Subject: Tender for bag palletizers at our regional depots

We buy for a group of public road and flood-protection authorities. Their depots bag sand, grit and dry mortar, and crews still stack by hand. We want a column-type palletizing robot with a bag gripper, 100 a year under one framework contract. Depot fitters must be able to buy replacement drives and bearings on the open market.

Filled bags measure up to 600 x 300 x 150 mm and weigh 25 to 40 kg. The gripper must be rated for 100 kg. We need 400 bags an hour over two shifts. Bags arrive in front of the robot on 60 mm rollers at 125 mm centres, with 750 mm free between the side frames. Pallets are 150 mm high, and a finished stack is 1,500 mm high with its pallet. Bag centres lie 900 to 1,750 mm from the robot's axis, up to 150 degrees to either side, with bags lengthwise or crosswise. Each must land within 10 mm.

The robot may take 1.0 x 1.0 m of concrete floor, on M16 anchors, and 3.1 m of height. Nothing may sweep beyond 2.7 m from the axis, where our interlocked fence stands. Our forklifts carry 1,500 kg. Halls are dusty, at 5 to 40 °C. Supply is 380 V three-phase, 6.5 kW at most, and air at 6 bar.

EN ISO 10218 applies. If power or air fails, the bag stays held and no axis runs away. If the lifting drive breaks, the loaded arm must be caught within 100 mm.

Our budget is 30,000 euros a robot. We expect a maker with the trade's usual means: machining, casting, sheet metal, welding, plastics, forging, coating and assembly, in house or nearby.

**Design reasoning**

**Loads and time**

1. **Loads.** I estimate the claw at 42 kg and the trolley with its wrist at 10 kg, so 152 kg hangs from the beam with the rated load. The beam with carriage and hood adds 154 kg, so the lift moves 306 kg. These masses must be confirmed by weighing.

2. **Time.** 400 bags an hour leave 9 s each. At 90 deg/s with 1 s ramps, a 150 degree slew takes 150/90 + 1 = 2.7 s. Two slews, four short lifts of 0.6 s and two jaw strokes of 0.35 s add up to 8.5 s.

**Reaching both pallets without a tail**

3. **A trolley in a fixed beam.** A beam sliding through its carriage would push a long tail out behind the column at short reach. Here the beam keeps its length and a trolley runs from radius 650 to 1,950. The price is a beam tip that always sweeps 2.3 m.

4. **Two tubes, 120 x 60 x 5.** The wrist hangs between them. At full reach the load stands 1,681 mm from the carriage plate. The tubes' second moment is 5.9e6 mm⁴, so 100 kg bends them by 981 x 1,681³/(3 x 210,000 x 5.9e6) = 1.3 mm.

5. **Belt for the reach.** A 750 W servo, a 10:1 reducer and a 28-tooth pulley give 2.4 x 10 x 0.9/0.0357 = 605 N. At full slew speed and reach the load pulls outward with 152 x 1.57² x 1.95 = 730 N. That exceeds the continuous rating but stays below the 1,500 N peak and the brake's 900 N.

**Lifting within 6.5 kW**

6. **Chains and a counterweight.** A 40 mm ball screw with 20 mm lead would need 2,400 rpm for 0.8 m/s, but with only one end held rigidly its safe limit over 1.7 m is near 1,800. Two 16B chains are insensitive to length. Without a counterweight, 306 kg needs about 3.1 kW at the motor; the four motors would then use up the whole supply limit. About 143 kg of steel plates inside the column cuts the pull to 163 x 9.81 = 1,600 N, or 1.6 kW. A 1.8 kW servo on a 25:1 worm gearbox is meant to do it, with under a tenth in hand.

7. **A 400 mm square column with an 8 mm wall.** The counterweight, its guide bars and the lines set this size, not stress. Size 30 rails stand 320 mm apart on pads milled after welding.

8. **Catching a fall.** A sprung latch on the carriage leans on both chains. If both go slack, its nose swings into a ladder of 45 mm pitch on the column. One whole chain still holds the latch back, so a plunger switch in the carriage also leans on each chain above the anchor and stops the robot when that chain goes slack.

**Turning 330 degrees, and stopping**

9. **Slewing ring and open gear.** A large precision reducer would have less play but cost more. A 17-tooth pinion on the ring's 103 teeth, behind a 16:1 planetary reducer, gives 15 x 16 x 6.06 x 0.9 = 1,309 N m. Tooth play of 0.4 mm becomes 3 mm at full reach, which leaves 7 of the 10 mm for the reducer's play, bending and the bag's drop.

10. **One lever for both end stops.** The arc left over at the stop's radius of 128 mm is 67 mm, while one shock absorber with its plunger is 180 mm long. So a lug under the turntable swings an upright lever against one of two absorbers in the pedestal. I estimate the loaded arm's inertia at 850 kg m², hence 1,050 J at full speed; each absorber takes 1,360 J. A drive still pushing at its 2,600 N m limit adds 2,600 x 0.524 = 1,360 J over the stop's 30 degrees, which is too much: a larger absorber or a faster torque cut-off has to be worked out.

**Holding a dusty bag**

11. **Tines, not suction.** Dusty, porous bags leak air under a vacuum pad. Two jaws with five stainless tines each, at 125 mm pitch, pass between the rollers. Tines 20 mm thick leave 22 mm to each roller. The jaws reach 327 mm from the middle below roller level.

12. **Air cylinders.** They cost less than servo jaws. Each 63 mm cylinder pushes 1,870 N and holds its jaw with 128 N m. At full slew speed and reach 100 kg asks up to 118 N m, a margin of 8%; the jolt of an emergency stop must be reckoned too before release. A two-coil valve keeps its position without power, and check valves lock the air in.

13. **Wrist.** A 400 W servo and an 80:1 strain wave unit give 1.27 x 80 x 0.7 = 71 N m. Inside radius 800 the turning claw could strike the column, so a switch interlocks reach and wrist there.

**Lines**

14. Twelve lines rise through the ring and twist over 1.2 m between two bridges, about 140 degrees a metre. Drag chains feed carriage and trolley, and coiled lines cross the wrist.

**Making 100 a year**

- Frames: laser-cut plate and sawn hollow section, welded. Dies or patterns would not pay back. Bearing seats and rail pads are milled after welding, so they carry an allowance.
- Shafts, posts and hub: turned from bar.
- Trolley and claw frame: 6061 aluminium, to spare mass at the beam's end.
- Hood: 1.5 mm sheet, with a rolled nose.
- Counterweight: flame-cut and laser-cut plates on four tie rods.
- Bought: servos with 130, 80 and 60 mm flanges, reducers, ring, rails, chains, belt, bearings, cylinders and absorbers; all but the ring come in common sizes.

**Assembly and service**

1. Weld, machine and paint the frames.
2. Fit absorbers, stop lever, switches and socket panel in the pedestal; screw on the ring.
3. Lower the column onto the ring and screw it down from inside; add the slew drive.
4. Fit return sprockets, rails and blocks; lower in the counterweight and prop it.
5. Fit the cap with the lift drive; thread the chains and close the carriage anchor on them.
6. Screw on the beam, then fit rails, trolley and belt.
7. Build the claw on a bench and screw it to the wrist.
8. Lay the lines; close hatches and hood.

Two plugged holes in the turntable reach every outer ring screw as the column turns. The return axle moves down by up to 27 mm, more than one pitch, so two links can come out of each worn chain.

**Check against the brief**

- Rated load 100 kg: to be tested. The slew ramp needs 850 x 1.57 = 1,335 N m, 2% over the continuous figure, but ramps fill only 4 of 8.5 s: the effective torque is 1,335 x √(4/8.5) = 916 N m. At 0.8 m/s the lift motor runs above its rated speed; 1.8 kW then gives 1,755 N against 1,600 N. The motor's torque curve at 2,490 rpm and the weighed masses must confirm this.
- 400 bags an hour: to be tested; 8.5 s gives 424. Two shifts: not shown; the motors' heat at 40 °C, above all in the reach, and the life of chains, belt, bearings and beam welds are still to be calculated.
- Bag size: met; 336 mm between the tines at their narrowest for 300 mm of bag, and over 200 mm above them for 150 mm.
- Roller table: met; 654 mm needed of 750.
- Stack of 1,500 mm: met; the opening tines stay above 1,660 mm at full lift.
- Bag positions: met; radius 800 to 1,950 with a free wrist, 165 degrees each way.
- Landing within 10 mm: to be tested. The tines must open above neighbouring bags, so a bag drops about 0.2 m. This is the main weak spot; a jaw motion with a lower drop has to be found before release.
- Floor 900 x 900 mm with eight holes for M16 anchors, height 2,730 mm: met.
- Sweep: met; under 2,440 mm with the jaws open.
- Mass: about 1,200 kg by estimate; to be weighed.
- 6.5 kW: to be tested; the motors' outputs add up to 5.25 kW.
- 380 V and 6 bar: met if the supply has a neutral, since the reach and wrist drives take 220 V; the buyer has yet to confirm one.
- Power or air failure: to be tested. All four axes have spring brakes; the slew runs on for about 31 degrees.
- Caught within 100 mm: missed in part. The latch answers two slack chains, and that catch is to be tested. A broken lift shaft leaves the chains taut and is not caught. If one chain breaks above the carriage, its switch stops the robot while the other carries 3 kN of its 60 kN; that stop is to be tested. A break on the counterweight's side or below the carriage goes unreported as long as the drive sprocket still grips that chain, and a way to report it has to be worked out. The latch is renewed after a catch. Before release the carriage needs a brake that catches it within 100 mm even when the chains are taut. Its trigger and its grip have to be worked out: over the first 50 mm, 1,600 N speed up carriage and counterweight, 449 kg, from 0.8 to 1.0 m/s, and a stop in the other 50 mm takes 1,600 + 449 x 1.0²/(2 x 0.05) = 6,090 N. The model has neither this brake nor that report.
- Dust and temperature: to be tested. The slewing ring, wrist bearing and idlers are sealed and the rail blocks have wipers, but the hood has four openings on top, which need filter covers that the model lacks.
- EN ISO 10218: to be assessed.
- Replacement parts: met for motors, reducers and rails by common frame sizes; supply of the toothed slewing ring is to be confirmed.
- 30,000 euros: not costed. Welded frames without dies, the open slew gear, air jaws and the small lift motor serve it.

design.py (build123d, millimetres) builds the pieces and their assembly, and ends with product, the parts list, where each made piece names the folder of its shop programs. Its other words: bodies: what moves as one, the first standing still; joins: how the copies of a body hold; joints: a tree, each at 0 in the pose drawn; loops: pins that close a linkage; couples: gears, screws, belts and cables; followers: pushed along until they touch; springs: their two ends; cables: drawn only; order: each copy with the way it comes from, and how far; show: about six seconds of the product at work; stands: false if it is held, hung or bolted down; mounted: what a wall, door or bench holds; slings: cloth or cord fast to two bodies; carries: the load of its use; yearly: how many are made in a year; spec: the ratings, loads, sizes and flows of such a product; drives: what moves each axis; tools: tool points with their payload. Part 1 of 6:

FILE: design.py
"""Four-axis column palletizing robot with a pneumatic bag claw."""
import math
from collections import namedtuple

from build123d import *


UP, DOWN, FORE, AFT, FAR, NEAR = (0, 0, 1), (0, 0, -1), (1, 0, 0), (-1, 0, 0), (0, 1, 0), (0, -1, 0)
ON_FACE = (Align.CENTER, Align.CENTER, Align.MIN)

# Metric screws: coarse pitch, clearance hole, ISO 4762 head, its counterbore and key, hexagon across flats
PITCH = {4: 0.7, 5: 0.8, 6: 1, 8: 1.25, 10: 1.5, 12: 1.75, 16: 2}
CLEARANCE = {4: 4.5, 5: 5.5, 6: 6.6, 8: 9, 10: 11, 12: 13.5, 16: 17.5}
HEAD = {4: 7, 5: 8.5, 6: 10, 8: 13, 10: 16, 12: 18, 16: 24}
COUNTERBORE = {4: 8, 5: 10, 6: 11, 8: 15, 10: 18, 12: 20, 16: 26}
HEX_KEY = {4: 3, 5: 4, 6: 5, 8: 6, 10: 8, 12: 10, 16: 14}
FLATS = {6: 10, 8: 13, 12: 18, 16: 24}
WASHERS = {6: (6.4, 11, 0.7), 8: (8.4, 24, 2), 10: (10.5, 20, 2), 12: (13, 24, 2.5), 16: (17, 30, 3)}  # ISO 7089; M6 is DIN 6798, M8 is ISO 7093
KEYS = {14: (5, 3, 2.3), 19: (6, 3.5, 2.8), 20: (6, 3.5, 2.8), 22: (6, 3.5, 2.8), 25: (8, 4, 3.3), 32: (10, 5, 3.3), 35: (10, 5, 3.3)}  # DIN 6885: width, depth in shaft, in hub
KEY_PLAY = 0.3  # over the key's back
LEAD_IN = 0.5  # chamfer on turned edges and seats
SLIP = 0.04  # a shaft or spigot is this much under its bore

# Pedestal
FLOOR_SIDE, FLOOR_T = 900, 15
ANCHOR_D, ANCHOR_OUT, ANCHOR_IN = 18, 415, 350  # for M16 floor anchors
DRUM_D, DRUM_T, DRUM_H = 610, 10, 330
WINDOW_ANGLE, WINDOW_SILL, WINDOW_H = 52, 40, 230  # socket window on the far side
GUSSET_L, GUSSET_H, GUSSET_TOE, GUSSET_T = 190, 160, 38, 15
FLANGE_D, FLANGE_T, FLANGE_Z = DRUM_D - 2 * DRUM_T - 0.2, 25, 323  # ring flange
FLANGE_TOP = FLANGE_Z + FLANGE_T
CABLE_BORE, SEAT_DEPTH, DRAIN_CIRCLE = 216, 1.5, 320  # in flange and turntable
PANEL_W, PANEL_H, PANEL_T, PANEL_Y, PANEL_SCREWS, PANEL_OPENING = 250, 170, 6, 230, (232, 152), (216, 136)  # socket panel
PANEL_FRAME = (383, FLANGE_Z - FLOOR_T)
PANEL_Z = FLOOR_T + PANEL_FRAME[1] / 2
SOCKET_XS, SOCKET_CUT, SOCKET_SCREWS = (85, 20), (36, 86), (32, 103)  # size 16 B bulkhead housings
REGULATOR_X, REGULATOR_Y, AIR_HOLE, EARTH_AT, TERMINAL_T, TERMINAL_L = -65, 25, 20, (52, -105), 0.8, 24

# Slewing ring and slew drive
MODULE, RING_TEETH, PINION_TEETH, BACKLASH = 5, 103, 17, 0.2
RING_H, RACE_H, TOOTH_W = 70, 60, 50
RING_FOOT_D, RACE_D, RING_BORE, BALL_D = 495, 400, 307, 25
OUTER_CIRCLE, INNER_CIRCLE, RING_SCREWS = 457, 343, 20
RING_Z = FLANGE_TOP - SEAT_DEPTH
TABLE_Z, TABLE_T = RING_Z + RING_H - SEAT_DEPTH, 15
TABLE_TOP = TABLE_Z + TABLE_T
FLANGE_SEAT, TABLE_SEAT = (RACE_D - 4, RING_FOOT_D + 0.2), (RING_BORE - 4, RACE_D - 1.8)  # recesses that centre the races
SHELF_END, SHELF_W = 368, 184
SKIRT_H, SKIRT_T, SKIRT_ARC, GUARD_L = 65, 5, 324, 85
GUARD_FLOOR_T, FOOT_PLATE_D, FOOT_PLATE_T = 2, 380, 20
ACCESS_D, ACCESS_ANGLES, TEETH_NIPPLE_ANGLE, RACE_NIPPLE_ANGLE = 25, (75, 105), 110, 126  # service points of the ring
PINION_X, PINION_Z = -MODULE * (RING_TEETH + PINION_TEETH) / 2, 359
END_WASHER = [(48, 8)]

# The lines through the slewing ring twist over 1.2 m, between a bridge on the floor plate and one in the column: 140 degrees a metre
RISER_CIRCLE, RISER_DS = 64, (5, 8, 7, 8, 6, 5, 8, 7, 12, 7, 12, 7)
BRIDGE, BRIDGE_HOLE, BRIDGE_SCREWS, BRIDGE_POST, UPPER_BRIDGE_Z = (170, 112, 3), 92, [(-70, -43), (70, -43)], [(25, 70)], 1290
LOWER_BRIDGE_Z = FLOOR_T + BRIDGE_POST[0][1]
LOOM_X, LOOM_CIRCLE, LOOM_GROMMET = -66, 48, (74, 64, 82)  # their guide in the foot plate: hole, bore and lip

# Stops. An overrun of the slew swings a lever against a shock absorber, which takes the loaded arm's 1,050 J in 30 degrees
STOP_R, SWITCH_SPACER, END_SWITCHES = 128, [(8, 13)], [(-141, -21), (-141, 21)]
STOP_W, STOP_T, STOP_BLOCK_H, STOP_BLOCK_LEVELS, STOP_LUG_H = 36, 25, 62, (17, 46), 40
SLEW_STOP_X, SLEW_STOP_L, SLEW_STOP_TIP, SLEW_STOP_EYE, SLEW_STOP_SWING = -112.5, 369, (24, 39), 36, 11.5
SLEW_STOP_ARM, SLEW_STOP_BULGE, SLEW_STOP_WAY, SLEW_STOP_PLAY = 240, 60, (129, 176), 1.8
PIVOT_LUG_T, PIVOT_LUG_HOLE = 12, 24
STOP_PIVOT, STOP_PIVOT_Z = [(16, 50)], FLOOR_T + PIVOT_LUG_HOLE
ABSORBER_D, ABSORBER_PITCH, ABSORBER_L, ABSORBER_STROKE, ABSORBER_NUT, PLUNGER_D, PLUNGER_HEAD, PLUNGER_OUT = 45, 1.5, 118, 48.5, (65, 10), 14, (35, 12), 62
ABSORBER_Y, ABSORBER_Z, BUFFER_BRACKET = SLEW_STOP_BULGE / 2 + PLUNGER_OUT, STOP_PIVOT_Z + SLEW_STOP_ARM, (90, 90, 20)
BUFFER, JAW_BUFFER = (40, 50, 8, 20), (20, 30, 6, 10)  # diameter, height, stud, stud length
OVERTRAVEL = 3  # from each end of the reach to its buffer, which gives 15 at full speed
LIFT_ABSORBER_D, LIFT_ABSORBER_L, LIFT_ABSORBER_STROKE, LIFT_ABSORBER_OUT, LIFT_ABSORBER_NUT, LIFT_PLUNGER_D = 24, 100, 25, 35, (8, 30), 8
BUFFER_LUG_HOLE, BUFFER_LUG_BORE, BUFFER_LUG_R = 29, 25, 16
LIFT_TRIP, LIFT_OVERRUN = 1.5, 18  # from each end of the lift to its switch, and to the end of its shock absorber's stroke
TAPPED_LUG, TAPPED_LUG_HOLE = (28, 28, 12), 17

Servo = namedtuple("Servo", "flange flange_t pilot circle screw body cap_d length shaft shaft_l power_at power_out encoder_at encoder_out")
SLEW_SERVO = Servo(130, 12, 110, 145, 8, 230, 96, 275, 22, 50, 130, 100, 251, 64)
LIFT_SERVO = Servo(130, 12, 110, 145, 8, 143, 96, 203, 22, 50, 120, 90, 180, 54)
REACH_SERVO = Servo(80, 8, 70, 90, 6, 112, 68, 144, 19, 32, 90, 50, 127, 44)
WRIST_SERVO = Servo(60, 7, 50, 70, 5, 98, 54, 130, 14, 30, 80, 40, 113, 37)
Planetary = namedtuple("Planetary", "servo foot foot_t screw screws pilot body_d length adapter_h shaft shoulder shaft_l tap")
SLEW_REDUCER = Planetary(SLEW_SERVO, (136, 180), 10, 10, (104, 154), 110, 115, 168, 53, 32, 21, 49.5, 10)
REACH_REDUCER = Planetary(REACH_SERVO, (116, 84), 8, 6, (98, 60), 70, 78, 95, 35, 20, 17, 37.5, 8)
PLUG_D, PLUG_H, PLUG_THREAD, PLUG_SPIGOT, PLUG_OUTLET = 27, 20, 16, 6, 20

# Column
COLUMN_W, COLUMN_WALL, COLUMN_R, COLUMN_H = 400, 8, 16, 1982
FACE_X = COLUMN_W / 2
INSIDE = FACE_X - COLUMN_WALL
CAP_Z, CAP_T, CAP_FRONT = TABLE_TOP + COLUMN_H, 15, 260
CAP_TOP = CAP_Z + CAP_T
LUG_LEG, LUG_T, LUG_HOLE = 70, 20, 23  # corner lugs under the cap
HOOK_X, HOOK_Z, HOOK_T, HOOK_H, HOOK_OUT, HOOK_BACK, HOOK_THROAT, HOOK_TIP = 133, 1995, 15, 144, 98, 32, 38, 54
GROMMET = (56, 46, 64)  # hole, bore and lip
GLAND_D, GLAND_PITCH, GLAND_L, GLAND_BORE, TRUNK_Z = 12, 1.5, 22, 5, 462
REAR_GROMMET, SIDE_GROMMET, CAP_GROMMET = (110, 790), (-145, 1640), (-150, 20)  # (y, z), (x, z), (x, y)
HATCH, HATCH_COVER, HATCH_SCREWS, REAR_HATCH, SIDE_HATCH = (130, 300), (166, 344, 2), (90, 324), (28, 1100), (-100, 625)  # (y, z), (x, z)
CABLE_BAR, CABLE_BAR_X, CABLE_BAR_ZS = (6, 20, 2 * INSIDE), -160, (900, 1750, 2250)

# Lift guides
Guide = namedtuple("Guide", "length width height waist pitch screw hole head sink total gap block_w body_w flange block_l steel_l screws tap deep pad")
LIFT_GUIDE = Guide(1920, 28, 26, 20.5, 80, 8, 9, 14, 12, 42, 6, 90, 58, 16, 97.4, 70, (52, 72), 10, 16, (40, 13))
REACH_GUIDE = Guide(1800, 20, 17.5, 14.6, 60, 5, 6, 9.5, 8.5, 30, 4.6, 44, 44, 8, 77.5, 50.5, (36, 32), 5, 6, (25, 8))
LIFT_RAIL_Y, LIFT_RAIL_Z, LIFT_BLOCK_ZS = 160, 455, (536, 814)
PAD_ALLOWANCE, FACE_ALLOWANCE, BLOCK_SEAT = 2, 1, (108, 122, 12)  # milled off after welding: the rail pads; the seats of the blocks
LIFT_STROKE, LIFT_LOW = 1500, -18
LIFT_HIGH = LIFT_LOW + LIFT_STROKE

# Lift drive
WORM_CENTRES, WORM_HALF, WORM_TOP, WORM_W, WORM_HUB_L, WORM_INPUT = 90, 103, 135, 130, 140, 131
WORM_FEET, WORM_FOOT_T, WORM_FLANGE_T, WORM_CIRCLE, WORM_Y = (140, 100), 13, 14, 130, -85
SHAFT_X, SHAFT_Z, SHAFT_D = 146, CAP_TOP + WORM_HALF, 35
CHAIN_PITCH, ROLLER_D, CHAIN_INNER, CHAIN_OUTER, CHAIN_PIN, CHAIN_PIN_L, LINK_H, LINK_T = 25.4, 15.88, 17.02, 25.45, 8.28, 36.1, 21, 3.1  # ISO 606 16B-1
CHAIN_LINKS, SPROCKET_TEETH, SPROCKET_OD, SPROCKET_T, SPROCKET_L, SPROCKET_HUB = 172, 19, 166, 16, 40, 100
CHAIN_R = CHAIN_PITCH / 2 / math.sin(math.pi / SPROCKET_TEETH)
CHAIN_CENTRES = (CHAIN_LINKS - SPROCKET_TEETH) / 2 * CHAIN_PITCH
CHAIN_YS = (SPROCKET_T / 2, SPROCKET_T / 2 + SPROCKET_L)
CHAIN_Y, RETURN_Z = sum(CHAIN_YS) / 2, SHAFT_Z - CHAIN_CENTRES
CHAIN_SLOT = (36, 88)  # in the cap
SHAFT_SPACER, SHAFT_SPACER_BORE = [(45, 15)], 35.2
PILLOW_H, PILLOW_FOOT, PILLOW_BOLTS, PILLOW_RING_L, PILLOW_RING_SHORT = 95, (167, 60, 18), 127, 42.9, 17.5  # UCPH207, the short side of its ring toward the sprockets
PILLOW_Y = 2 * SPROCKET_L + SHAFT_SPACER[0][1] + PILLOW_RING_SHORT
LIFT_SHAFT, LIFT_SHAFT_Y, LIFT_KEY_L = [(SHAFT_D - SLIP, 292)], WORM_Y - WORM_HUB_L / 2 + 0.5, 70
LIFT_KEY_YS = (WORM_Y, SPROCKET_L)
RETURN_BORE, RETURN_RING_L, RETURN_SPACER, RETURN_SPACER_BORE = 20, 18, [(27, 22)], 20.2
RETURN_SPAN = 2 * RETURN_RING_L + 3 * RETURN_SPACER[0][1]
RETURN_AXLE = [(RETURN_BORE - SLIP, RETURN_SPAN - 0.4)]
CHEEK_T, CHEEK_R, CHEEK_H, CHEEK_LEG, CHEEK_FLANGE, CHEEK_SCREW, CHEEK_SLOT = 6, 8, 120, 84, 58, (40, 48), 30
TAKE_UP, CHEEK_EAR, CHEEK_EAR_Y, TAKE_UP_LUG_Z, TAKE_UP_SCREW_L = 27, (20, 24, 8), 26, 676, 80  # more than a pitch, so that two links can come out
RETURN_OPENING, RETURN_OPENING_Z = (140, 192), 576  # in the front wall
ANCHOR_L, ANCHOR_W, ANCHOR_WAY, ANCHOR_TOOTH, ANCHOR_SCREWS, KEEPER_T = 76, 112, 80, (9.3, 16), (56, 96), 8
ANCHOR_PIN, ANCHOR_PIN_OUT = (10, 30), 12  # carries the load past the screws

# Counterweight
WEIGHT_BACK, WEIGHT_FRONT, WEIGHT_W, WEIGHT_Y, WEIGHT_CORNER = -70, 182, 340, 14, 58
WEIGHT_NOTCHES, LOOM_NOTCH = [(50, 88), (112, 146)], (-30, 90)  # floor and width: for the chains, the return cheeks and the lines
SLAB_T, SLABS, SIDE_WEIGHT_T, END_PLATE_T, WEIGHT_TOP = 40, 5, 80, 20, 2336
WEIGHT_Z = WEIGHT_TOP - SLABS * SLAB_T - SIDE_WEIGHT_T - 2 * END_PLATE_T
TIE_RODS, TIE_ROD_L = [(x, CHAIN_Y + side * 100) for x in (-50, 60) for side in (-1, 1)], 360
HANGER_H, HANGER_T = 78, 15
GUIDE_BAR_D, GUIDE_BAR_L, GUIDE_BARS = 25, COLUMN_H - 1, [(0, CHAIN_Y + side * 130) for side in (-1, 1)]
SHOE, SHOE_BORE, SHOE_SCREWS, SHOE_SLEEVE, SHOE_SLEEVE_BORE = (66, 44, 16), 26, 46, [(8, 10)], 6.2

# Carriage and bellows
CARRIAGE_X = FACE_X + LIFT_GUIDE.pad[1] + LIFT_GUIDE.total - FACE_ALLOWANCE
CARRIAGE_W, CARRIAGE_H, CARRIAGE_T, CARRIAGE_Z = 440, 415, 15, 470
CARRIAGE_TOP = CARRIAGE_Z + CARRIAGE_H
ANCHOR_FLOOR = round(CARRIAGE_X - SHAFT_X - CHAIN_R - LINK_H / 2 - 0.3, 1)
ANCHOR_H = ANCHOR_FLOOR + LINK_H + 0.6
ANCHOR_Z, WEIGHT_ANCHOR_Z = SHAFT_Z - 70.5 * CHAIN_PITCH, SHAFT_Z - 10 * CHAIN_PITCH
HANGER_X = 2 * SHAFT_X - CARRIAGE_X
BRACKET_LEG, BRACKET_T, BRACKET_Y = 120, 12, 151
STRIKER_Y, STRIKER_Z = -94, 760
STRIKER_LOW, STRIKER_HIGH = STRIKER_Z + LIFT_LOW - STOP_T / 2, STRIKER_Z + LIFT_HIGH + STOP_T / 2
LATCH_X, LATCH_Y, LATCH_Z, LATCH_T, LATCH_SWING, LATCH_LUG_H, LATCH_LUG_T = 237, -51, 865, 15, 15.6, 32, 12  # chain-break latch, above the anchor; it is renewed after a catch
LATCH_END_PLAY, LATCH_PIN_PLAY = 1, 0.2  # leave the thickest rolled plate free to swing between welded lugs
LATCH_PIVOT = [(16, LATCH_T + LATCH_END_PLAY + 2 * LATCH_LUG_T)]
LATCH_RIM, LATCH_HEEL, LATCH_SWITCH_DROP = 14, -58, 46
LATCH_OUTLINE = [(LATCH_RIM, LATCH_RIM, 10), (-LATCH_RIM, LATCH_RIM, 10), (-17, -42, 0), (-22, -56, 0), (-21, -62, 0), (-6, LATCH_HEEL, 0), (LATCH_RIM, LATCH_HEEL, 6)]
FEELER, SPRING_DROP, SPRING_D, SPRING_WIRE, SPRING_POCKET_D, SPRING_POCKETS = [(10, 120)], 24, 10, 1, 10.2, (5, 8)
FEELER_DROP = round(LATCH_Z - ANCHOR_Z - 3.5 * CHAIN_PITCH, 1)  # level with a pin of the chains, where their waisted plates have their full height
FEELER_X, SPRING_L = round(SHAFT_X + CHAIN_R + (LINK_H + FEELER[0][0]) / 2 - LATCH_X, 1), CARRIAGE_X - LATCH_X - LATCH_RIM + sum(SPRING_POCKETS)
LATCH_BAR_Z, LATCH_BAR_W, LATCH_BAR_T, LATCH_WINDOW, LATCH_RUNG, LATCH_WINDOWS = 788, 40, 10, (20, 30), 15, 34
CHAIN_SWITCH_X, CHAIN_SWITCH_YS, CHAIN_SWITCH_Z = round(SHAFT_X + CHAIN_R + LINK_H / 2, 1), (CHAIN_YS[0] - 12, CHAIN_YS[1] + 12), ANCHOR_Z + 4.5 * CHAIN_PITCH  # on the outer plates of each chain, level with a pin
CHAIN_SWITCH_TIP = (6, 8)  # diameter and length of its plunger, held in
BELLOWS_W, BELLOWS_DEPTH, PLEAT, FOLDS, FABRIC_T = 418, 112, 27, 10, 0.5
FRAME_T, FRAME_BAND, FRAME_SCREW_YS, BELLOWS_FOOT_SCREWS = 3, 62, (-110, 0, 110), [(300, -60), (300, 60)]
BELLOWS_FLANGE_T, BACKING, BACKING_AT, BACKING_SCREWS = 1.5, (50, 14, 8), (231, 190), 32
BELLOWS_HEAD_SCREWS = [(BACKING_AT[0] + x * BACKING_SCREWS / 2, side * BACKING_AT[1]) for side in (-1, 1) for x in (-1, 1)]
BELLOWS_Z = CARRIAGE_TOP + FRAME_T

# Beam and hood
BEAM_X, BEAM_TIP, BEAM_W, BEAM_H, BEAM_Z = CARRIAGE_X + CARRIAGE_T, 2298, 320, 120, 630
BEAM_TOP = BEAM_Z + BEAM_H
TUBE_W, TUBE_WALL, TUBE_R, TIP_T = 60, 5, 7.5, 8
TUBE_L, TUBE_Y = BEAM_TIP - TIP_T - BEAM_X, (BEAM_W - TUBE_W) / 2
REACH_RAIL_X = 290
CROSS_T, ROOT_CROSS, TIP_CROSS = 15, (345, 558), (2042, 2275)  # plates between the tubes
HOOD_X, HOOD_Z, HOOD_H, HOOD_T, NOSE_R = 347, 720, 406, 1.5, 100
HOOD_L = BEAM_TIP + HOOD_T - HOOD_X
HOOD_SCREW_XS, NOSE_SCREW_YS, HOOD_SCREW_Z = [420 + 203 * k for k in range(10)], (-130, 0, 130), 730
HOOD_WINDOW, HOOD_WINDOW_XS = (380, 290), [610 + 440 * k for k in range(4)]
HOOD_BACK_H = 120

# Reach drive
REACH_MIN, REACH_MAX, WRIST_X = 650, 1950, 1292
REACH_FREE, ZONE_Y, ZONE_CAM_W, ZONE_CAM_T, ZONE_CAM_WEB, ZONE_CAM_XS = 800, 61, 16, 2, -94, (-80, -68)  # inside this radius a cam lies over the zone switch
BELT_PITCH, BELT_TEETH, BELT_W, BELT_BACK, BELT_LAND, BELT_TOOTH = 8, 468, 30, 1.55, 0.7, (5.2, 2.8, 3.2)  # HTD 8M
PULLEY_TEETH, PULLEY_L, PULLEY_FLANGE = 28, 38, 77
PULLEY_R, BELT_CENTRES = PULLEY_TEETH * BELT_PITCH / 2 / math.pi, (BELT_TEETH - PULLEY_TEETH) * BELT_PITCH / 2
PULLEY_X, BELT_Y, BELT_Z = 436, 85, 838
IDLER_X = PULLEY_X + BELT_CENTRES
POST, POSTS = [(25, 112)], [(x, y) for x in (-72, 72) for y in (-75, 0)]
MOTOR_SHELF, MOTOR_SHELF_SHIFT = (174, 140, 12), -21
MOTOR_SHELF_Z = BEAM_TOP + POST[0][1]
SLIDER, SLIDER_SCREWS, SLIDER_SLOT, IDLER_BORE = (136, 50, 25), 100, 12, 20
IDLER_AXLE = [(IDLER_BORE - 0.1, 20), (27, BELT_Z - PULLEY_L / 2 - BEAM_TOP - SLIDER[2]), (IDLER_BORE - SLIP, PULLEY_L - 0.5)]
JACK_X, JACK_L, REACH_STOP_Y, DOG_X, DOG_Y = 2106, 50, -35, 96, 20
CLAMP, CLAMP_X, CLAMP_GROOVE, CLAMP_SCREWS, CLAMP_BOLTS, CLAMP_PLATE_T = (56, 60, 22), 80, (5.4, 3.4), (40, 46), 16, 6

# Trolley and wrist
TROLLEY, TROLLEY_BLOCK_X = (220, 304, 20), 70
TROLLEY_Z = BEAM_TOP + REACH_GUIDE.pad[1] + REACH_GUIDE.total
TROLLEY_TOP = TROLLEY_Z + TROLLEY[2]
HOSE_HOLE, HOSE_HOLE_Y = 22, 84
WAVE_D, WAVE_L, WAVE_PILOT, WAVE_RECESS, WAVE_CIRCLE, WAVE_OUT_CIRCLE, WAVE_OUT_PILOT = 138, 58, 100, 3.5, 125, 41, 26  # size 32 hat-type unit
WAVE_OUT_D, WAVE_ROLLERS, WAVE_ROLLERS_Z = 142, 111, -35  # its crossed roller bearing
HUB_D, HUB_FLANGE_D, HUB_FLANGE_T, HUB_Z, HUB_CIRCLE = 72, 110, 8, 580, 92
HUB_PILOT, HUB_SPIGOT, HUB_BORE, HUB_FLOOR, DOWEL_D, DOWEL_OUT = 63, 4, 56, 16, 6, 6
HUB_L = TROLLEY_Z - WAVE_L - HUB_Z
HUB = [(HUB_PILOT - SLIP, HUB_SPIGOT), (HUB_FLANGE_D, HUB_FLANGE_T), (HUB_D, HUB_L - HUB_FLANGE_T), (WAVE_OUT_PILOT - SLIP, HUB_SPIGOT)]

# Claw: the far jaw and its cylinder; the near ones are the same, half a turn round
CLAW_PLATE, CLAW_SCREW_YS = (290, 250, 12), (-105, -35, 35, 105)
SIDE_BAR, SIDE_BAR_X, PIVOT_Y = (660, 50, 20), 135, 300
SIDE_BAR_Z = HUB_Z - CLAW_PLATE[2] - SIDE_BAR[1] / 2
BUSH_SEAT, BUSH_CIRCLE, PIVOT_BORE = 22, 36, 16.2
PIVOT_BUSH = [(BUSH_SEAT - SLIP, 19), (46, 6)]
JAW_BEARING_H, JAW_BEARING_FOOT, JAW_BEARING_BOLTS, JAW_BEARING_D = 32, (112, 20, 10), 90, 60  # KP005
JAW_Y, JAW_Z, JAW_SHAFT_D = 150, SIDE_BAR_Z - SIDE_BAR[1] / 2 - JAW_BEARING_H, 25
CYLINDER_X, LEVER_T, LEVER_SQUARE, LEVER_HUB, LEVER_EYE = 195, 16, 18, 46, 36
LEVER_OUT, LEVER_RISE = 57, 70  # 1,870 N hold a jaw shut with 128 N m; 100 kg at full slew speed and reach ask 118 at most
PIN_SPAN = Vector(PIVOT_Y + JAW_Y + LEVER_OUT, JAW_Z + LEVER_RISE - SIDE_BAR_Z)  # from the cylinder's pivot to the lever's pin
CYLINDER_TILT = math.degrees(math.atan2(PIN_SPAN.Y, PIN_SPAN.X))
EYE_W, EYE_L, EYE_D, EYE_BALL, LOCK_NUT_H = 21, 64, 38, 28.6, 8  # ISO 12240-4 K 16
LEVER_X, SHAFT_SQUARE = CYLINDER_X - EYE_W / 2 - WASHERS[16][2] - LEVER_T, LEVER_SQUARE - 0.1
JAW_SHAFT_X = -150
JAW_SHAFT = [(JAW_SHAFT_D - SLIP, LEVER_X + LEVER_T - 0.5 - JAW_SHAFT_X)]
ARM_X, ARM_T, ARM_KEY_L, ARM_SLIT, ARM_NOSE, ARM_SCREW, ARM_BACK = 90, 25, 22, 2, -42, -28, 78
BAR, BAR_SEATS = (520, 20, 12), [(40, -93), (56, -190)]  # inner face and middle of each tine bar, from the jaw shaft
ARM_OUTLINE = [(ARM_NOSE, -30, 2), (ARM_NOSE, 24, 7), (-20, 40, 30), (16, 42, 30), (46, 24, 30), (66, -12, 30), (ARM_BACK, -56, 30), (ARM_BACK, -200, 2), (68, -200, 0),
               (68, -174, 7), (52, -108, 7), (52, -76, 7), (40, -70, 7), (34, -52, 20), (14, -40, 20), (-4, -39, 7), (-17, -30, 7)]
TINE_T, TINE_XS = 20, [125 * k for k in range(-2, 3)]
TINE_OUTLINE = [(18, -83, 0), (40, -83, 0), (40, -105, 0), (56, -178, 0), (56, -202, 0), (64, -248, 12), (55, -267, 12), (-107, -289, 2), (-108, -284, 2),  # a blunt tip spares the bag
                (-62, -269, 12), (18, -252, 12), (28, -242, 12), (30, -198, 0), (18, -105, 0)]
BARREL_W, BARREL_L, BARREL_CAP, BARREL_SCREWS, COLLAR_D, PISTON_D, ROD_D, ROD_OUT, ROD_THREAD_L = 75, 186, 30, 56, 38, 63, 20, 116, 32  # SU 63 x 90
JAW_STROKE, PISTON_L, ROD_PITCH, PORT_D, PORT_PITCH = 88, 36, 1.5, 16.66, 1.337  # G3/8 ports
BARREL_RUN = round(PIN_SPAN.length) - EYE_L - LOCK_NUT_H - ROD_OUT  # from the pivot, as all runs
TAIL_PLATE_T, TAIL_RECESS = 25, 4.5
TAIL_RUN = BARREL_RUN - BARREL_L - TAIL_PLATE_T
TAIL_ROD = [(16, 17), (13.5, 3), (24, TAIL_RUN - EYE_L - LOCK_NUT_H), (13.5, 3), (16, ROD_THREAD_L - 3)]
REED, REED_ZS = (6, 5, 26), (-49, -137)
VALVE, VALVE_Y, VALVE_SCREWS, VALVE_PORTS = (169, 35, 22), 98, [(-11, -13), (11, -13)], (-28, -14, 0, 14, 28)

# Cable ways, sensors and splitter boxes
TRAY_X, TRAY_L, TRAY_W, TRAY_H, TRAY_T, TRAY_Y, TRAY_TONGUE = 272, 1958, 60, 25, 2, -85, (80, 46)
TRAY_POST, TRAY_POST_XS = [(25, 66)], (385, 2200)
TRAY_Z = BEAM_TOP + TRAY_POST[0][1]
Carrier = namedtuple("Carrier", "width height radius fixed moving link")
LIFT_CARRIER, LIFT_LOOP = Carrier(76, 36, 100, 840, 220, 45), (75, 262, 640)
REACH_CARRIER, REACH_LOOP_X = Carrier(50, 28, 70, 380, 422, 35), 1606
REACH_LOOP = (REACH_LOOP_X, TRAY_Y, TRAY_Z + TRAY_T + REACH_CARRIER.height / 2 + REACH_CARRIER.radius)
CARRIER_WALL, CARRIER_SCREW, CARRIER_SCREWS = 1.5, 23, 26
TAB, TOW_T, TOW_W, TOW_FOOT, TOW_WEB_Y, TOW_SCREWS = (102, 46, 8), 5, 46, 40, -49, 22
SENSOR, SENSOR_SCREWS, SPLITTER, SPLITTER_SCREWS = (40, 26, 12), 28, (96, 30, 16), 84
ROUND_SWITCH, SWITCH_GAP = (12, 60, 1), 2  # thread, length and pitch
SPLITTER_PORTS = (-30, -18, -6, 6, 18, 30)
CLIP_D, CLIP_T, CLIP_W, CLIP_REACH, CLIP_Y, CLIP_ZS = 4, 1.2, 10, 10, -122, range(900, 2101, 300)


# Holes. A set of like holes: where they start, which way they run, and how deep.
Holes = namedtuple("Holes", "kind d points way depth blind pitch head sink", defaults=(False, 0, 0, 0))


def tapped(d, points, way, depth, blind=False, pitch=None):
    return Holes("tap", d, points, way, depth, blind, pitch or PITCH[d])


def clear(d, points, way, depth, sink=0):
    return Holes("drill", CLEARANCE[d], points, way, depth, head=COUNTERBORE[d], sink=sink)


def sunk(d, points, way, depth):
    return Holes("countersink", CLEARANCE[d], points, way, depth, head=round(2.24 * d + 0.05, 1))


def drilled(d, points, way, depth, blind=False):
    return Holes("drill", d, points, way, depth, blind)


def reamed(d, points, way, depth):
    return Holes("ream", d, points, way, depth)


def on_circle(d, count, z, start=0):
    return [(d / 2 * math.cos(a), d / 2 * math.sin(a), z) for a in (math.radians(start + 360 * k / count) for k in range(count))]


def on_corners(span, z, centre=(0, 0)):
    return [(centre[0] + i * span[0] / 2, centre[1] + j * span[1] / 2, z) for i, j in ((-1, -1), (1, -1), (1, 1), (-1, 1))]


def on_line(span, z, centre=(0, 0), across=False):
    return [(centre[0] + i * span / 2 * (not across), centre[1] + i * span / 2 * across, z) for i in (-1, 1)]


def on_level(points, z):
    return [(x, y, z) for x, y in points]


def drill(sets):
    """Cuts sets of holes into the piece that is being built."""
    for h in sets:
        with Locations(*[Plane(p, z_dir=h.way) for p in h.points]):
            Cylinder(h.d / 2, h.depth, align=ON_FACE, mode=Mode.SUBTRACT)
            if h.sink:
                Cylinder(h.head / 2, h.sink, align=ON_FACE, mode=Mode.SUBTRACT)
            if h.kind == "countersink":
                Cone(h.head / 2, 0, h.head / 2, align=ON_FACE, mode=Mode.SUBTRACT)
            if h.blind:  # the tap drill runs two pitches past the thread
                core, floor = (h.d - h.pitch) / 2, h.depth + 2 * h.pitch
                Cylinder(core, floor, align=ON_FACE, mode=Mode.SUBTRACT)
                with Locations((0, 0, floor)):
                    Cone(core, 0, 0.6 * core, align=ON_FACE, mode=Mode.SUBTRACT)


# Sketches that several pieces share
def outline(points, plane=Plane.XY):
    with BuildSketch(plane) as sketch:
        with BuildLine():
            Polyline(*points, close=True)
        make_face()
    return sketch.sketch


def rounded(corners):
    """An outline through corners (x, y, radius)."""
    with BuildSketch() as sketch:
        add(outline([corner[:2] for corner in corners]))
        for x, y, radius in corners:
            if radius:
                fillet(sketch.vertices().sort_by_distance((x, y, 0))[0], radius)
    return sketch.sketch


def plate(points, thickness):
    extrude(outline(points), amount=thickness, dir=UP)


def length_of(steps):
    return sum(length for _, length in steps)


def turned_outline(steps):
    """Radius and height along a row of (diameter, length) steps, with every outer corner chamfered."""
    points, z = [], 0
    for before, (d, length), after in zip([(0, 0)] + steps, steps, steps[1:] + [(0, 0)]):
        points += [(d / 2 - LEAD_IN, z), (d / 2, z + LEAD_IN)] if before[0] < d else [(d / 2, z)]
        z += length
        points += [(d / 2, z - LEAD_IN), (d / 2 - LEAD_IN, z)] if after[0] < d else [(d / 2, z)]
    return points


def turned(steps, bore=0):
    top, r = length_of(steps), bore / 2
    inside = [(r + LEAD_IN, top), (r, top - LEAD_IN), (r, LEAD_IN), (r + LEAD_IN, 0)] if bore else [(0, top), (0, 0)]
    return outline(turned_outline(steps) + inside, Plane.XZ)


def folded(points, thickness, radius):
    """The section of a bent strip about its middle line."""
    with BuildSketch() as sketch:
        with BuildLine():
            FilletPolyline(*points, radius=radius + thickness / 2)
        trace(line_width=thickness)
    return sketch.sketch


def gear(teeth):
    """A 20 degree involute wheel with a tooth on +x."""
    pitch, angle = MODULE * teeth / 2, math.radians(20)
    base, tip, root = pitch * math.cos(angle), pitch + MODULE, pitch - 1.25 * MODULE

    def flank(r, side, k):
        roll = math.acos(min(base / r, 1))
        half = (math.pi * MODULE / 2 - BACKLASH) / 2 / pitch + math.tan(angle) - angle - math.tan(roll) + roll
        return r * math.cos(2 * math.pi * k / teeth + side * half), r * math.sin(2 * math.pi * k / teeth + side * half)

    low = max(base, root)
    radii = [low + (tip - low) * (k / 4) ** 1.5 for k in range(5)]
    with BuildSketch() as sketch:
        with BuildLine():
            for k in range(teeth):
                for side in (-1, 1):
                    if root < base:
                        Line(flank(root, side, k), flank(base, side, k))
                        Spline(*[flank(r, side, k) for r in radii])
                    else:
                        ThreePointArc(*[flank(r, side, k) for r in (root, pitch, tip)])
                RadiusArc(flank(tip, -1, k), flank(tip, 1, k), -tip)
                RadiusArc(flank(root, 1, k), flank(root, -1, k + 1), -root)
        make_face()
        if root < base:
            fillet(sketch.vertices().filter_by(lambda v: math.hypot(v.X, v.Y) < root + 0.01), 0.52 * MODULE)
    return sketch.sketch


def keyed(d, z=0, shaft=False):
    """A bore with its keyway on +x, or the shaft and key that go into it."""
    width, _, rise = KEYS[d]
    with BuildSketch(Plane.XY.offset(z)) as sketch:
        Circle((d - SLIP * shaft) / 2)
        Rectangle(d / 2 + rise - KEY_PLAY * shaft, width, align=(Align.MIN, Align.CENTER))
    return sketch.sketch


def key_seats(d, length, heights):
    """Seats for round-ended keys on the +x side of a shaft."""
    width, depth, _ = KEYS[d]
    with BuildSketch(Plane.YZ.offset(d / 2 - depth)) as sketch:
        with Locations(*[(0, z) for z in heights]):
            SlotOverall(length, width, rotation=90)
    return sketch.sketch


def disc(d, z0, z1, mode=Mode.ADD):
    with Locations((0, 0, z0)):
        Cylinder(d / 2, z1 - z0, align=ON_FACE, mode=mode)


def block(size, at=(0, 0, 0), mode=Mode.ADD):
    with Locations(at):
        Box(*size, align=ON_FACE, mode=mode)


def rail_points(guide, z):
    return [(guide.pitch * (k + 0.5), 0, z) for k in range(guide.length // guide.pitch)]


# ---------------------------------------------------------------- Pedestal
def make_floor_plate():
    with BuildPart() as piece:
        with BuildSketch():
            RectangleRounded(FLOOR_SIDE, FLOOR_SIDE, 3)
            for span in ((2 * ANCHOR_OUT, 2 * ANCHOR_IN), (2 * ANCHOR_IN, 2 * ANCHOR_OUT)):
                with GridLocations(*span, 2, 2):
                    Circle(ANCHOR_D / 2, mode=Mode.SUBTRACT)
        extrude(amount=FLOOR_T)
    return piece.part


def make_drum():
    with BuildPart() as piece:
        disc(DRUM_D, 0, DRUM_H)
        disc(DRUM_D - 2 * DRUM_T, 0, DRUM_H, Mode.SUBTRACT)
        with BuildSketch(Plane.XZ.rotated((0, 0, 90 - WINDOW_ANGLE / 2))):  # socket window
            with Locations((DRUM_D / 2, WINDOW_SILL + WINDOW_H / 2)):
                Rectangle(4 * DRUM_T, WINDOW_H)
        revolve(axis=Axis.Z, revolution_arc=WINDOW_ANGLE, mode=Mode.SUBTRACT)
    return piece.part


def make_gusset():
    with BuildPart() as piece:
        plate([(0, 0), (GUSSET_L, 0), (GUSSET_L, GUSSET_TOE), (0, GUSSET_H)], GUSSET_T)
    return piece.part


RING_FLANGE_HOLES = [tapped(16, on_circle(OUTER_CIRCLE, RING_SCREWS, FLANGE_T - SEAT_DEPTH), DOWN, FLANGE_T - SEAT_DEPTH),
                     tapped(4, on_line(SENSOR_SCREWS, FLANGE_T, (STOP_R, 0), True), DOWN, 8, True),
                     tapped(ROUND_SWITCH[0], on_level(END_SWITCHES, FLANGE_T), DOWN, FLANGE_T, pitch=ROUND_SWITCH[2]), clear(6, on_circle(DRAIN_CIRCLE, 4, FLANGE_T), DOWN, FLANGE_T)]


def make_ring_flange():
    with BuildPart() as piece:
        disc(FLANGE_D, 0, FLANGE_T)
        with BuildSketch():  # way for the lines and the slew stop
            Circle(CABLE_BORE / 2)
            RectangleRounded(*SLEW_STOP_WAY, 8, align=(Align.MAX, Align.CENTER))
        extrude(amount=FLANGE_T, mode=Mode.SUBTRACT)
        with BuildSketch(Plane.XY.offset(FLANGE_T)):
            Circle(FLANGE_SEAT[1] / 2)
            Circle(FLANGE_SEAT[0] / 2, mode=Mode.SUBTRACT)
        extrude(amount=-SEAT_DEPTH, mode=Mode.SUBTRACT)
        drill(RING_FLANGE_HOLES)
    return piece.part


REGULATOR_HOLES = [clear(5, on_line(60, 3), DOWN, 3)]
SOCKET_PANEL_HOLES = [tapped(4, [p for x in SOCKET_XS for p in on_corners(SOCKET_SCREWS, PANEL_T, (x, 0))], DOWN, PANEL_T),
                      tapped(5, [(REGULATOR_X + x, REGULATOR_Y, PANEL_T) for x, _, _ in REGULATOR_HOLES[0].points], DOWN, PANEL_T),
                      clear(6, on_corners(PANEL_SCREWS, PANEL_T), DOWN, PANEL_T)]
PANEL_FRAME_HOLES = [tapped(6, on_corners(PANEL_SCREWS, PANEL_T), DOWN, PANEL_T), tapped(6, on_level([EARTH_AT], PANEL_T), DOWN, PANEL_T)]


def make_panel_frame():  # with the socket panel off, a hand reaches the inside of the pedestal
    with BuildPart() as piece:
        with BuildSketch():
            Rectangle(*PANEL_FRAME)
            RectangleRounded(*PANEL_OPENING, 10, mode=Mode.SUBTRACT)
        extrude(amount=PANEL_T)
        drill(PANEL_FRAME_HOLES)
    return piece.part


def make_socket_panel():
    with BuildPart() as piece:
        with BuildSketch():
            RectangleRounded(PANEL_W, PANEL_H, 6)
            with Locations(*[(x, 0) for x in SOCKET_XS]):
                RectangleRounded(*SOCKET_CUT, 3, mode=Mode.SUBTRACT)
            with Locations((REGULATOR_X, REGULATOR_Y)):
                Circle(AIR_HOLE / 2, mode=Mode.SUBTRACT)
        extrude(amount=PANEL_T)
        drill(SOCKET_PANEL_HOLES)
    return piece.part


STOP_BLOCK_HOLES = [tapped(8, [(0, y, STOP_T) for y in STOP_BLOCK_LEVELS], DOWN, STOP_T)]
BUFFER_LUG_HOLES = [drilled(BUFFER_LUG_BORE, [(0, BUFFER_LUG_HOLE, STOP_T)], DOWN, STOP_T)]


def stop(height, holes, thickness=STOP_T, width=STOP_W, corner=5):
    with BuildPart() as piece:
        with BuildSketch() as sketch:
            Rectangle(width, height, align=(Align.CENTER, Align.MIN))
            fillet(sketch.vertices().group_by(Axis.Y)[-1], corner)
        extrude(amount=thickness)
        drill(holes)
    return piece.part


def make_stop_block():
    return stop(STOP_BLOCK_H, STOP_BLOCK_HOLES)


def make_stop_lug():
    return stop(STOP_LUG_H, [])


def make_buffer_lug():  # a shock absorber of the lift stands in it between two nuts
    return stop(BUFFER_LUG_HOLE + STOP_W / 2, BUFFER_LUG_HOLES, corner=BUFFER_LUG_R)


TAPPED_LUG_HOLES = [tapped(8, [(0, TAPPED_LUG_HOLE, TAPPED_LUG[2])], DOWN, TAPPED_LUG[2])]
PIVOT_LUG_HOLES = [drilled(STOP_PIVOT[0][0] + 0.5, [(0, PIVOT_LUG_HOLE, PIVOT_LUG_T)], DOWN, PIVOT_LUG_T)]
SLEW_STOP_WALL = (SLEW_STOP_EYE - STOP_PIVOT[0][0]) / 2
SLEW_STOP_HOLES = [reamed(STOP_PIVOT[0][0], [(0, 0, STOP_T)], DOWN, STOP_T), tapped(5, [(SLEW_STOP_EYE / 2, 0, STOP_T / 2)], AFT, SLEW_STOP_WALL + 1)]


def make_tapped_lug():
    return stop(TAPPED_LUG[1], TAPPED_LUG_HOLES, TAPPED_LUG[2], TAPPED_LUG[0])


def make_pivot_lug():
    return stop(STOP_LUG_H, PIVOT_LUG_HOLES, PIVOT_LUG_T)


def make_slew_stop():  # stands between the two shock absorbers; the lug under the turntable meets its tip from either side
    eye, tip = SLEW_STOP_EYE / 2, SLEW_STOP_TIP[0] / 2
    half = [(eye, -eye, 12), (eye, eye, 0), (SLEW_STOP_BULGE / 2 - 2, SLEW_STOP_ARM, 0), (tip, SLEW_STOP_L - SLEW_STOP_TIP[1], 0), (tip, SLEW_STOP_L, 3)]
    with BuildPart() as piece:
        with BuildSketch():
            add(rounded(half + [(-x, y, r) for x, y, r in half[::-1]]))
            with Locations((0, SLEW_STOP_ARM)):
                Circle(SLEW_STOP_BULGE / 2)
        extrude(amount=STOP_T, dir=UP)
        drill(SLEW_STOP_HOLES)
    return piece.part


def make_buffer_bracket():  # a shock absorber slides into its slot, and its collar bears on it
    with BuildPart() as piece:
        with BuildSketch():
            Rectangle(*BUFFER_BRACKET[:2], align=(Align.CENTER, Align.MIN))
            with Locations((BUFFER_BRACKET[0] / 2, FLANGE_Z - ABSORBER_Z)):
                SlotCenterToCenter(BUFFER_BRACKET[0], ABSORBER_D + 0.5, mode=Mode.SUBTRACT)
        extrude(amount=BUFFER_BRACKET[2])
    return piece.part


# ---------------------------------------------------------------- Turntable and column
ACCESS_POINTS = [on_circle(OUTER_CIRCLE, 1, TABLE_T, angle)[0] for angle in ACCESS_ANGLES]  # as the column turns, a key reaches every screw of the outer race
TURNTABLE_HOLES = [clear(16, on_circle(INNER_CIRCLE, RING_SCREWS, TABLE_T, 180 / RING_SCREWS), DOWN, TABLE_T),
                   tapped(6, on_circle(MODULE * RING_TEETH, 1, TABLE_T, TEETH_NIPPLE_ANGLE) + on_circle(INNER_CIRCLE, 1, TABLE_T, RACE_NIPPLE_ANGLE), DOWN, TABLE_T),
                   tapped(SLEW_REDUCER.screw, on_corners(SLEW_REDUCER.screws, TABLE_T, (PINION_X, 0)), DOWN, TABLE_T), drilled(ACCESS_D, ACCESS_POINTS, DOWN, TABLE_T)]
FOOT_PLATE_HOLES = [clear(16, on_circle(INNER_CIRCLE, RING_SCREWS, FOOT_PLATE_T, 180 / RING_SCREWS), DOWN, FOOT_PLATE_T),
                    drilled(GUIDE_BAR_D + 0.5, on_level(GUIDE_BARS, FOOT_PLATE_T), DOWN, FOOT_PLATE_T), drilled(20, on_circle(INNER_CIRCLE, 1, FOOT_PLATE_T, RACE_NIPPLE_ANGLE), DOWN, FOOT_PLATE_T)]


def make_foot_plate():  # with the turntable it makes the seat of the inner race 33.5 thick
    with BuildPart() as piece:
        with BuildSketch():
            Circle(FOOT_PLATE_D / 2)
            with Locations((LOOM_X, 0)):
                Circle(LOOM_GROMMET[0] / 2, mode=Mode.SUBTRACT)
        extrude(amount=FOOT_PLATE_T)
        drill(FOOT_PLATE_HOLES)
    return piece.part


def make_turntable():
    with BuildPart() as piece:
        with BuildSketch():
            Circle(DRUM_D / 2)
            RectangleRounded(SHELF_END, SHELF_W, 2 * SKIRT_T, align=(Align.MAX, Align.CENTER))
            Circle(CABLE_BORE / 2, mode=Mode.SUBTRACT)
            with Locations((PINION_X, 0)):
                Circle(SLEW_REDUCER.pilot / 2, mode=Mode.SUBTRACT)
        extrude(amount=TABLE_T)
        with BuildSketch():
            Circle(TABLE_SEAT[1] / 2)
            Circle(TABLE_SEAT[0] / 2, mode=Mode.SUBTRACT)
        extrude(amount=SEAT_DEPTH, mode=Mode.SUBTRACT)
        drill(TURNTABLE_HOLES)
    return piece.part


def make_skirt():
    with BuildPart() as piece:
        with BuildSketch(Plane.XZ):
            with Locations((DRUM_D / 2, 0)):
                Rectangle(SKIRT_T, SKIRT_H, align=(Align.MAX, Align.MIN))
        revolve(axis=Axis.Z, revolution_arc=SKIRT_ARC)
    return piece.part


# Bent strips: middle line, thickness, inside radius, width
Strip = namedtuple("Strip", "line thickness radius width")
GUARD_HALF = (SHELF_W - SKIRT_T) / 2
PINION_GUARD = Strip([(GUARD_L, GUARD_HALF), (SKIRT_T / 2, GUARD_HALF), (SKIRT_T / 2, -GUARD_HALF), (GUARD_L, -GUARD_HALF)], SKIRT_T, SKIRT_T, SKIRT_H)


def bent(strip):
    extrude(folded(strip.line, strip.thickness, strip.radius), amount=strip.width, dir=UP)


def make_pinion_guard():
    with BuildPart() as piece:
        bent(PINION_GUARD)
    return piece.part


def make_guard_floor():
    with BuildPart() as piece:
        with BuildSketch():
            RectangleRounded(SHELF_END, SHELF_W, 2 * SKIRT_T, align=(Align.MAX, Align.CENTER))
            Circle(DRUM_D / 2 - SKIRT_T, mode=Mode.SUBTRACT)
        extrude(amount=GUARD_FLOOR_T)
    return piece.part


CABLE_BRIDGE_HOLES = [drilled(10, on_level(BRIDGE_SCREWS, BRIDGE[2]), DOWN, BRIDGE[2]), drilled(BRIDGE_HOLE, [(0, 0, BRIDGE[2])], DOWN, BRIDGE[2])]


def make_cable_bridge():  # grips the lines at one end of their twist
    return drilled_plate(BRIDGE, CABLE_BRIDGE_HOLES, 10)


PINION_BLANK = [(MODULE * (PINION_TEETH + 2), TOOTH_W)]


def make_pinion():
    with BuildPart() as piece:
        extrude(gear(PINION_TEETH), amount=TOOTH_W, dir=UP)
        disc(SLEW_REDUCER.shaft, 0, TOOTH_W, Mode.SUBTRACT)
        chamfer(piece.edges(Select.LAST).filter_by(GeomType.CIRCLE), LEAD_IN)
        extrude(keyed(SLEW_REDUCER.shaft), amount=TOOTH_W, mode=Mode.SUBTRACT)
    return piece.part


def round_piece(steps, bore=0, holes=()):
    with BuildPart() as piece:
        revolve(turned(steps, bore), axis=Axis.Z)
        drill(holes)
    return piece.part


def end_taps(steps, d, depth, both=False):
    return [tapped(d, [(0, 0, length_of(steps))], DOWN, depth, True)] + [tapped(d, [(0, 0, 0)], UP, depth, True)] * both


END_WASHER_HOLES = [sunk(10, [(0, 0, length_of(END_WASHER))], DOWN, length_of(END_WASHER))]
BRIDGE_POST_HOLES = end_taps(BRIDGE_POST, 8, 17)


def make_bridge_post():
    return round_piece(BRIDGE_POST, holes=BRIDGE_POST_HOLES)


def make_end_washer():
    return round_piece(END_WASHER, holes=END_WASHER_HOLES)


CHEEK_SCREW_Y, CHEEK_SCREW_Z = RETURN_SPAN / 2 + CHEEK_SCREW[0], RETURN_Z + CHEEK_SLOT / 2 - TAKE_UP
LIFT_SENSOR_ZS, COLUMN_SPLITTER = (STRIKER_LOW - LIFT_TRIP, STRIKER_HIGH + LIFT_TRIP), (-100, 560)
HATCH_FACES = [Plane((-FACE_X, REAR_HATCH[0], REAR_HATCH[1] - TABLE_TOP), x_dir=NEAR, z_dir=AFT), Plane((SIDE_HATCH[0], FACE_X, SIDE_HATCH[1] - TABLE_TOP), x_dir=AFT, z_dir=FAR)]

COLUMN_HOLES = [tapped(8, [(FACE_X, y, z) for y, z, _ in on_corners((2 * CHEEK_SCREW_Y, CHEEK_SCREW[1]), 0, (CHAIN_Y, CHEEK_SCREW_Z - TABLE_TOP))], AFT, COLUMN_WALL),
                tapped(4, [(FACE_X, y, z - TABLE_TOP) for span, at in [(SENSOR_SCREWS, (STRIKER_Y, z)) for z in LIFT_SENSOR_ZS] + [(SPLITTER_SCREWS, COLUMN_SPLITTER)]
                           for y, z, _ in on_line(span, 0, at, True)], AFT, COLUMN_WALL),
                tapped(5, [(FACE_X, CLIP_Y, z - TABLE_TOP) for z in CLIP_ZS], AFT, COLUMN_WALL),
                tapped(GLAND_D, [(FACE_X, COLUMN_SPLITTER[0], TRUNK_Z - TABLE_TOP)], AFT, COLUMN_WALL, pitch=GLAND_PITCH),
                *[tapped(6, [tuple(face.from_local_coords(p)) for p in on_corners(HATCH_SCREWS, 0)], tuple(-face.z_dir), COLUMN_WALL) for face in HATCH_FACES]]


def make_column():
    with BuildPart() as piece:
        with BuildSketch():
            RectangleRounded(COLUMN_W, COLUMN_W, COLUMN_R)
            RectangleRounded(2 * INSIDE, 2 * INSIDE, COLUMN_R - COLUMN_WALL, mode=Mode.SUBTRACT)
        extrude(amount=COLUMN_H)
        with BuildSketch(Plane.YZ.offset(INSIDE)):  # opening for the return sprockets
            with Locations((CHAIN_Y, RETURN_OPENING_Z - TABLE_TOP)):
                RectangleRounded(*RETURN_OPENING, COLUMN_R)
        extrude(amount=COLUMN_WALL, mode=Mode.SUBTRACT)
        with BuildSketch(mode=Mode.PRIVATE) as hand_hole:  # hand holes to the counterweight's anchor and shoes, the ring's screws and nipple, and the cables
            RectangleRounded(*HATCH, COLUMN_R)
        for face in HATCH_FACES:
            extrude(face * hand_hole.sketch, amount=-COLUMN_WALL, mode=Mode.SUBTRACT)
        drill([drilled(GROMMET[0], [(-FACE_X, REAR_GROMMET[0], REAR_GROMMET[1] - TABLE_TOP)], FORE, COLUMN_WALL),  # cable exits
               drilled(GROMMET[0], [(SIDE_GROMMET[0], FACE_X, SIDE_GROMMET[1] - TABLE_TOP)], NEAR, COLUMN_WALL)])
        drill(COLUMN_HOLES)
    return piece.part


HATCH_COVER_HOLES = [drilled(7, on_corners(HATCH_SCREWS, HATCH_COVER[2]), DOWN, HATCH_COVER[2])]


def make_hatch_cover():
    return drilled_plate(HATCH_COVER, HATCH_COVER_HOLES, COLUMN_R)


def make_cable_bar():  # the cables are tied behind it, clear of the counterweight
    return drilled_plate(CABLE_BAR, [])


def make_lifting_hook():
    with BuildPart() as piece:
        with BuildSketch():
            with BuildLine():
                mouth, crotch = HOOK_BACK + HOOK_THROAT, HOOK_TIP + 21
                Polyline((mouth, crotch), (mouth, HOOK_TIP), (HOOK_OUT, HOOK_TIP), (HOOK_OUT, HOOK_H - 34), (HOOK_OUT - HOOK_THROAT, HOOK_H), (0, HOOK_H), (0, 0), (HOOK_BACK, 0), (HOOK_BACK, crotch))
                ThreePointArc((HOOK_BACK, crotch), (HOOK_BACK + HOOK_THROAT / 2, crotch + HOOK_THROAT / 2), (mouth, crotch))
            make_face()
        extrude(amount=HOOK_T, dir=UP)
    return piece.part


LIFT_RAIL_PAD_HOLES, REACH_RAIL_PAD_HOLES = ([tapped(g.screw, rail_points(g, g.pad[1]), DOWN, g.pad[1])] for g in (LIFT_GUIDE, REACH_GUIDE))


def rail_pad(guide, holes):
    with BuildPart() as piece:
        block((guide.length, *guide.pad), (guide.length / 2, 0, 0))
        drill(holes)
    return piece.part


def make_lift_rail_pad():
    return rail_pad(LIFT_GUIDE, LIFT_RAIL_PAD_HOLES)


def make_reach_rail_pad():
    return rail_pad(REACH_GUIDE, REACH_RAIL_PAD_HOLES)


GUIDE_BAR_HOLES = [tapped(10, [(0, 0, GUIDE_BAR_L)], DOWN, 20, True)]


def make_guide_bar():  # hangs from the cap and stands in the foot plate, clear of the tube's walls; oiled through the rear hatch
    with BuildPart() as piece:
        disc(GUIDE_BAR_D, 0, GUIDE_BAR_L)
        drill(GUIDE_BAR_HOLES)
    return piece.part


CORNER_LUG_HOLES = [tapped(12, [(LUG_HOLE, LUG_HOLE, LUG_T)], DOWN, LUG_T)]


def make_corner_lug():
    with BuildPart() as piece:
        plate([(COLUMN_WALL, 0), (LUG_LEG - 6, 0), (LUG_LEG - 6, 6), (6, LUG_LEG - 6), (0, LUG_LEG - 6), (0, COLUMN_WALL)], LUG_T)
        drill(CORNER_LUG_HOLES)
    return piece.part


CAP_HOLES = [sunk(12, on_corners((2 * (INSIDE - LUG_HOLE),) * 2, CAP_T), DOWN, CAP_T), tapped(12, on_corners(WORM_FEET, CAP_T, (SHAFT_X, WORM_Y)), DOWN, CAP_T),
             tapped(12, on_line(PILLOW_BOLTS, CAP_T, (SHAFT_X, PILLOW_Y)), DOWN, CAP_T), sunk(5, on_level(BELLOWS_HEAD_SCREWS, CAP_T), DOWN, CAP_T),
             sunk(10, on_level(GUIDE_BARS, CAP_T), DOWN, CAP_T)]


def make_cap():
    with BuildPart() as piece:
        with BuildSketch() as sketch:
            with Locations((-FACE_X, 0)):
                Rectangle(FACE_X + CAP_FRONT, COLUMN_W, align=(Align.MIN, Align.CENTER))
            fillet(sketch.vertices().group_by(Axis.X)[0], COLUMN_R)
            with Locations((SHAFT_X - CHAIN_R, CHAIN_Y), (SHAFT_X + CHAIN_R, CHAIN_Y)):
                RectangleRounded(*CHAIN_SLOT, 8, mode=Mode.SUBTRACT)
            with Locations(CAP_GROMMET):
                Circle(GROMMET[0] / 2, mode=Mode.SUBTRACT)
        extrude(amount=CAP_T)
        drill(CAP_HOLES)
    return piece.part


# ---------------------------------------------------------------- Lift drive and counterweight
def make_bearing_pad():  # shimmed at assembly until the shaft turns freely
    with BuildPart() as piece:
        with BuildSketch():
            RectangleRounded(*PILLOW_FOOT[:2], 5)
            with GridLocations(PILLOW_BOLTS, 0, 2, 1):
                Circle(7.5, mode=Mode.SUBTRACT)
        extrude(amount=WORM_HALF - PILLOW_H)
    return piece.part
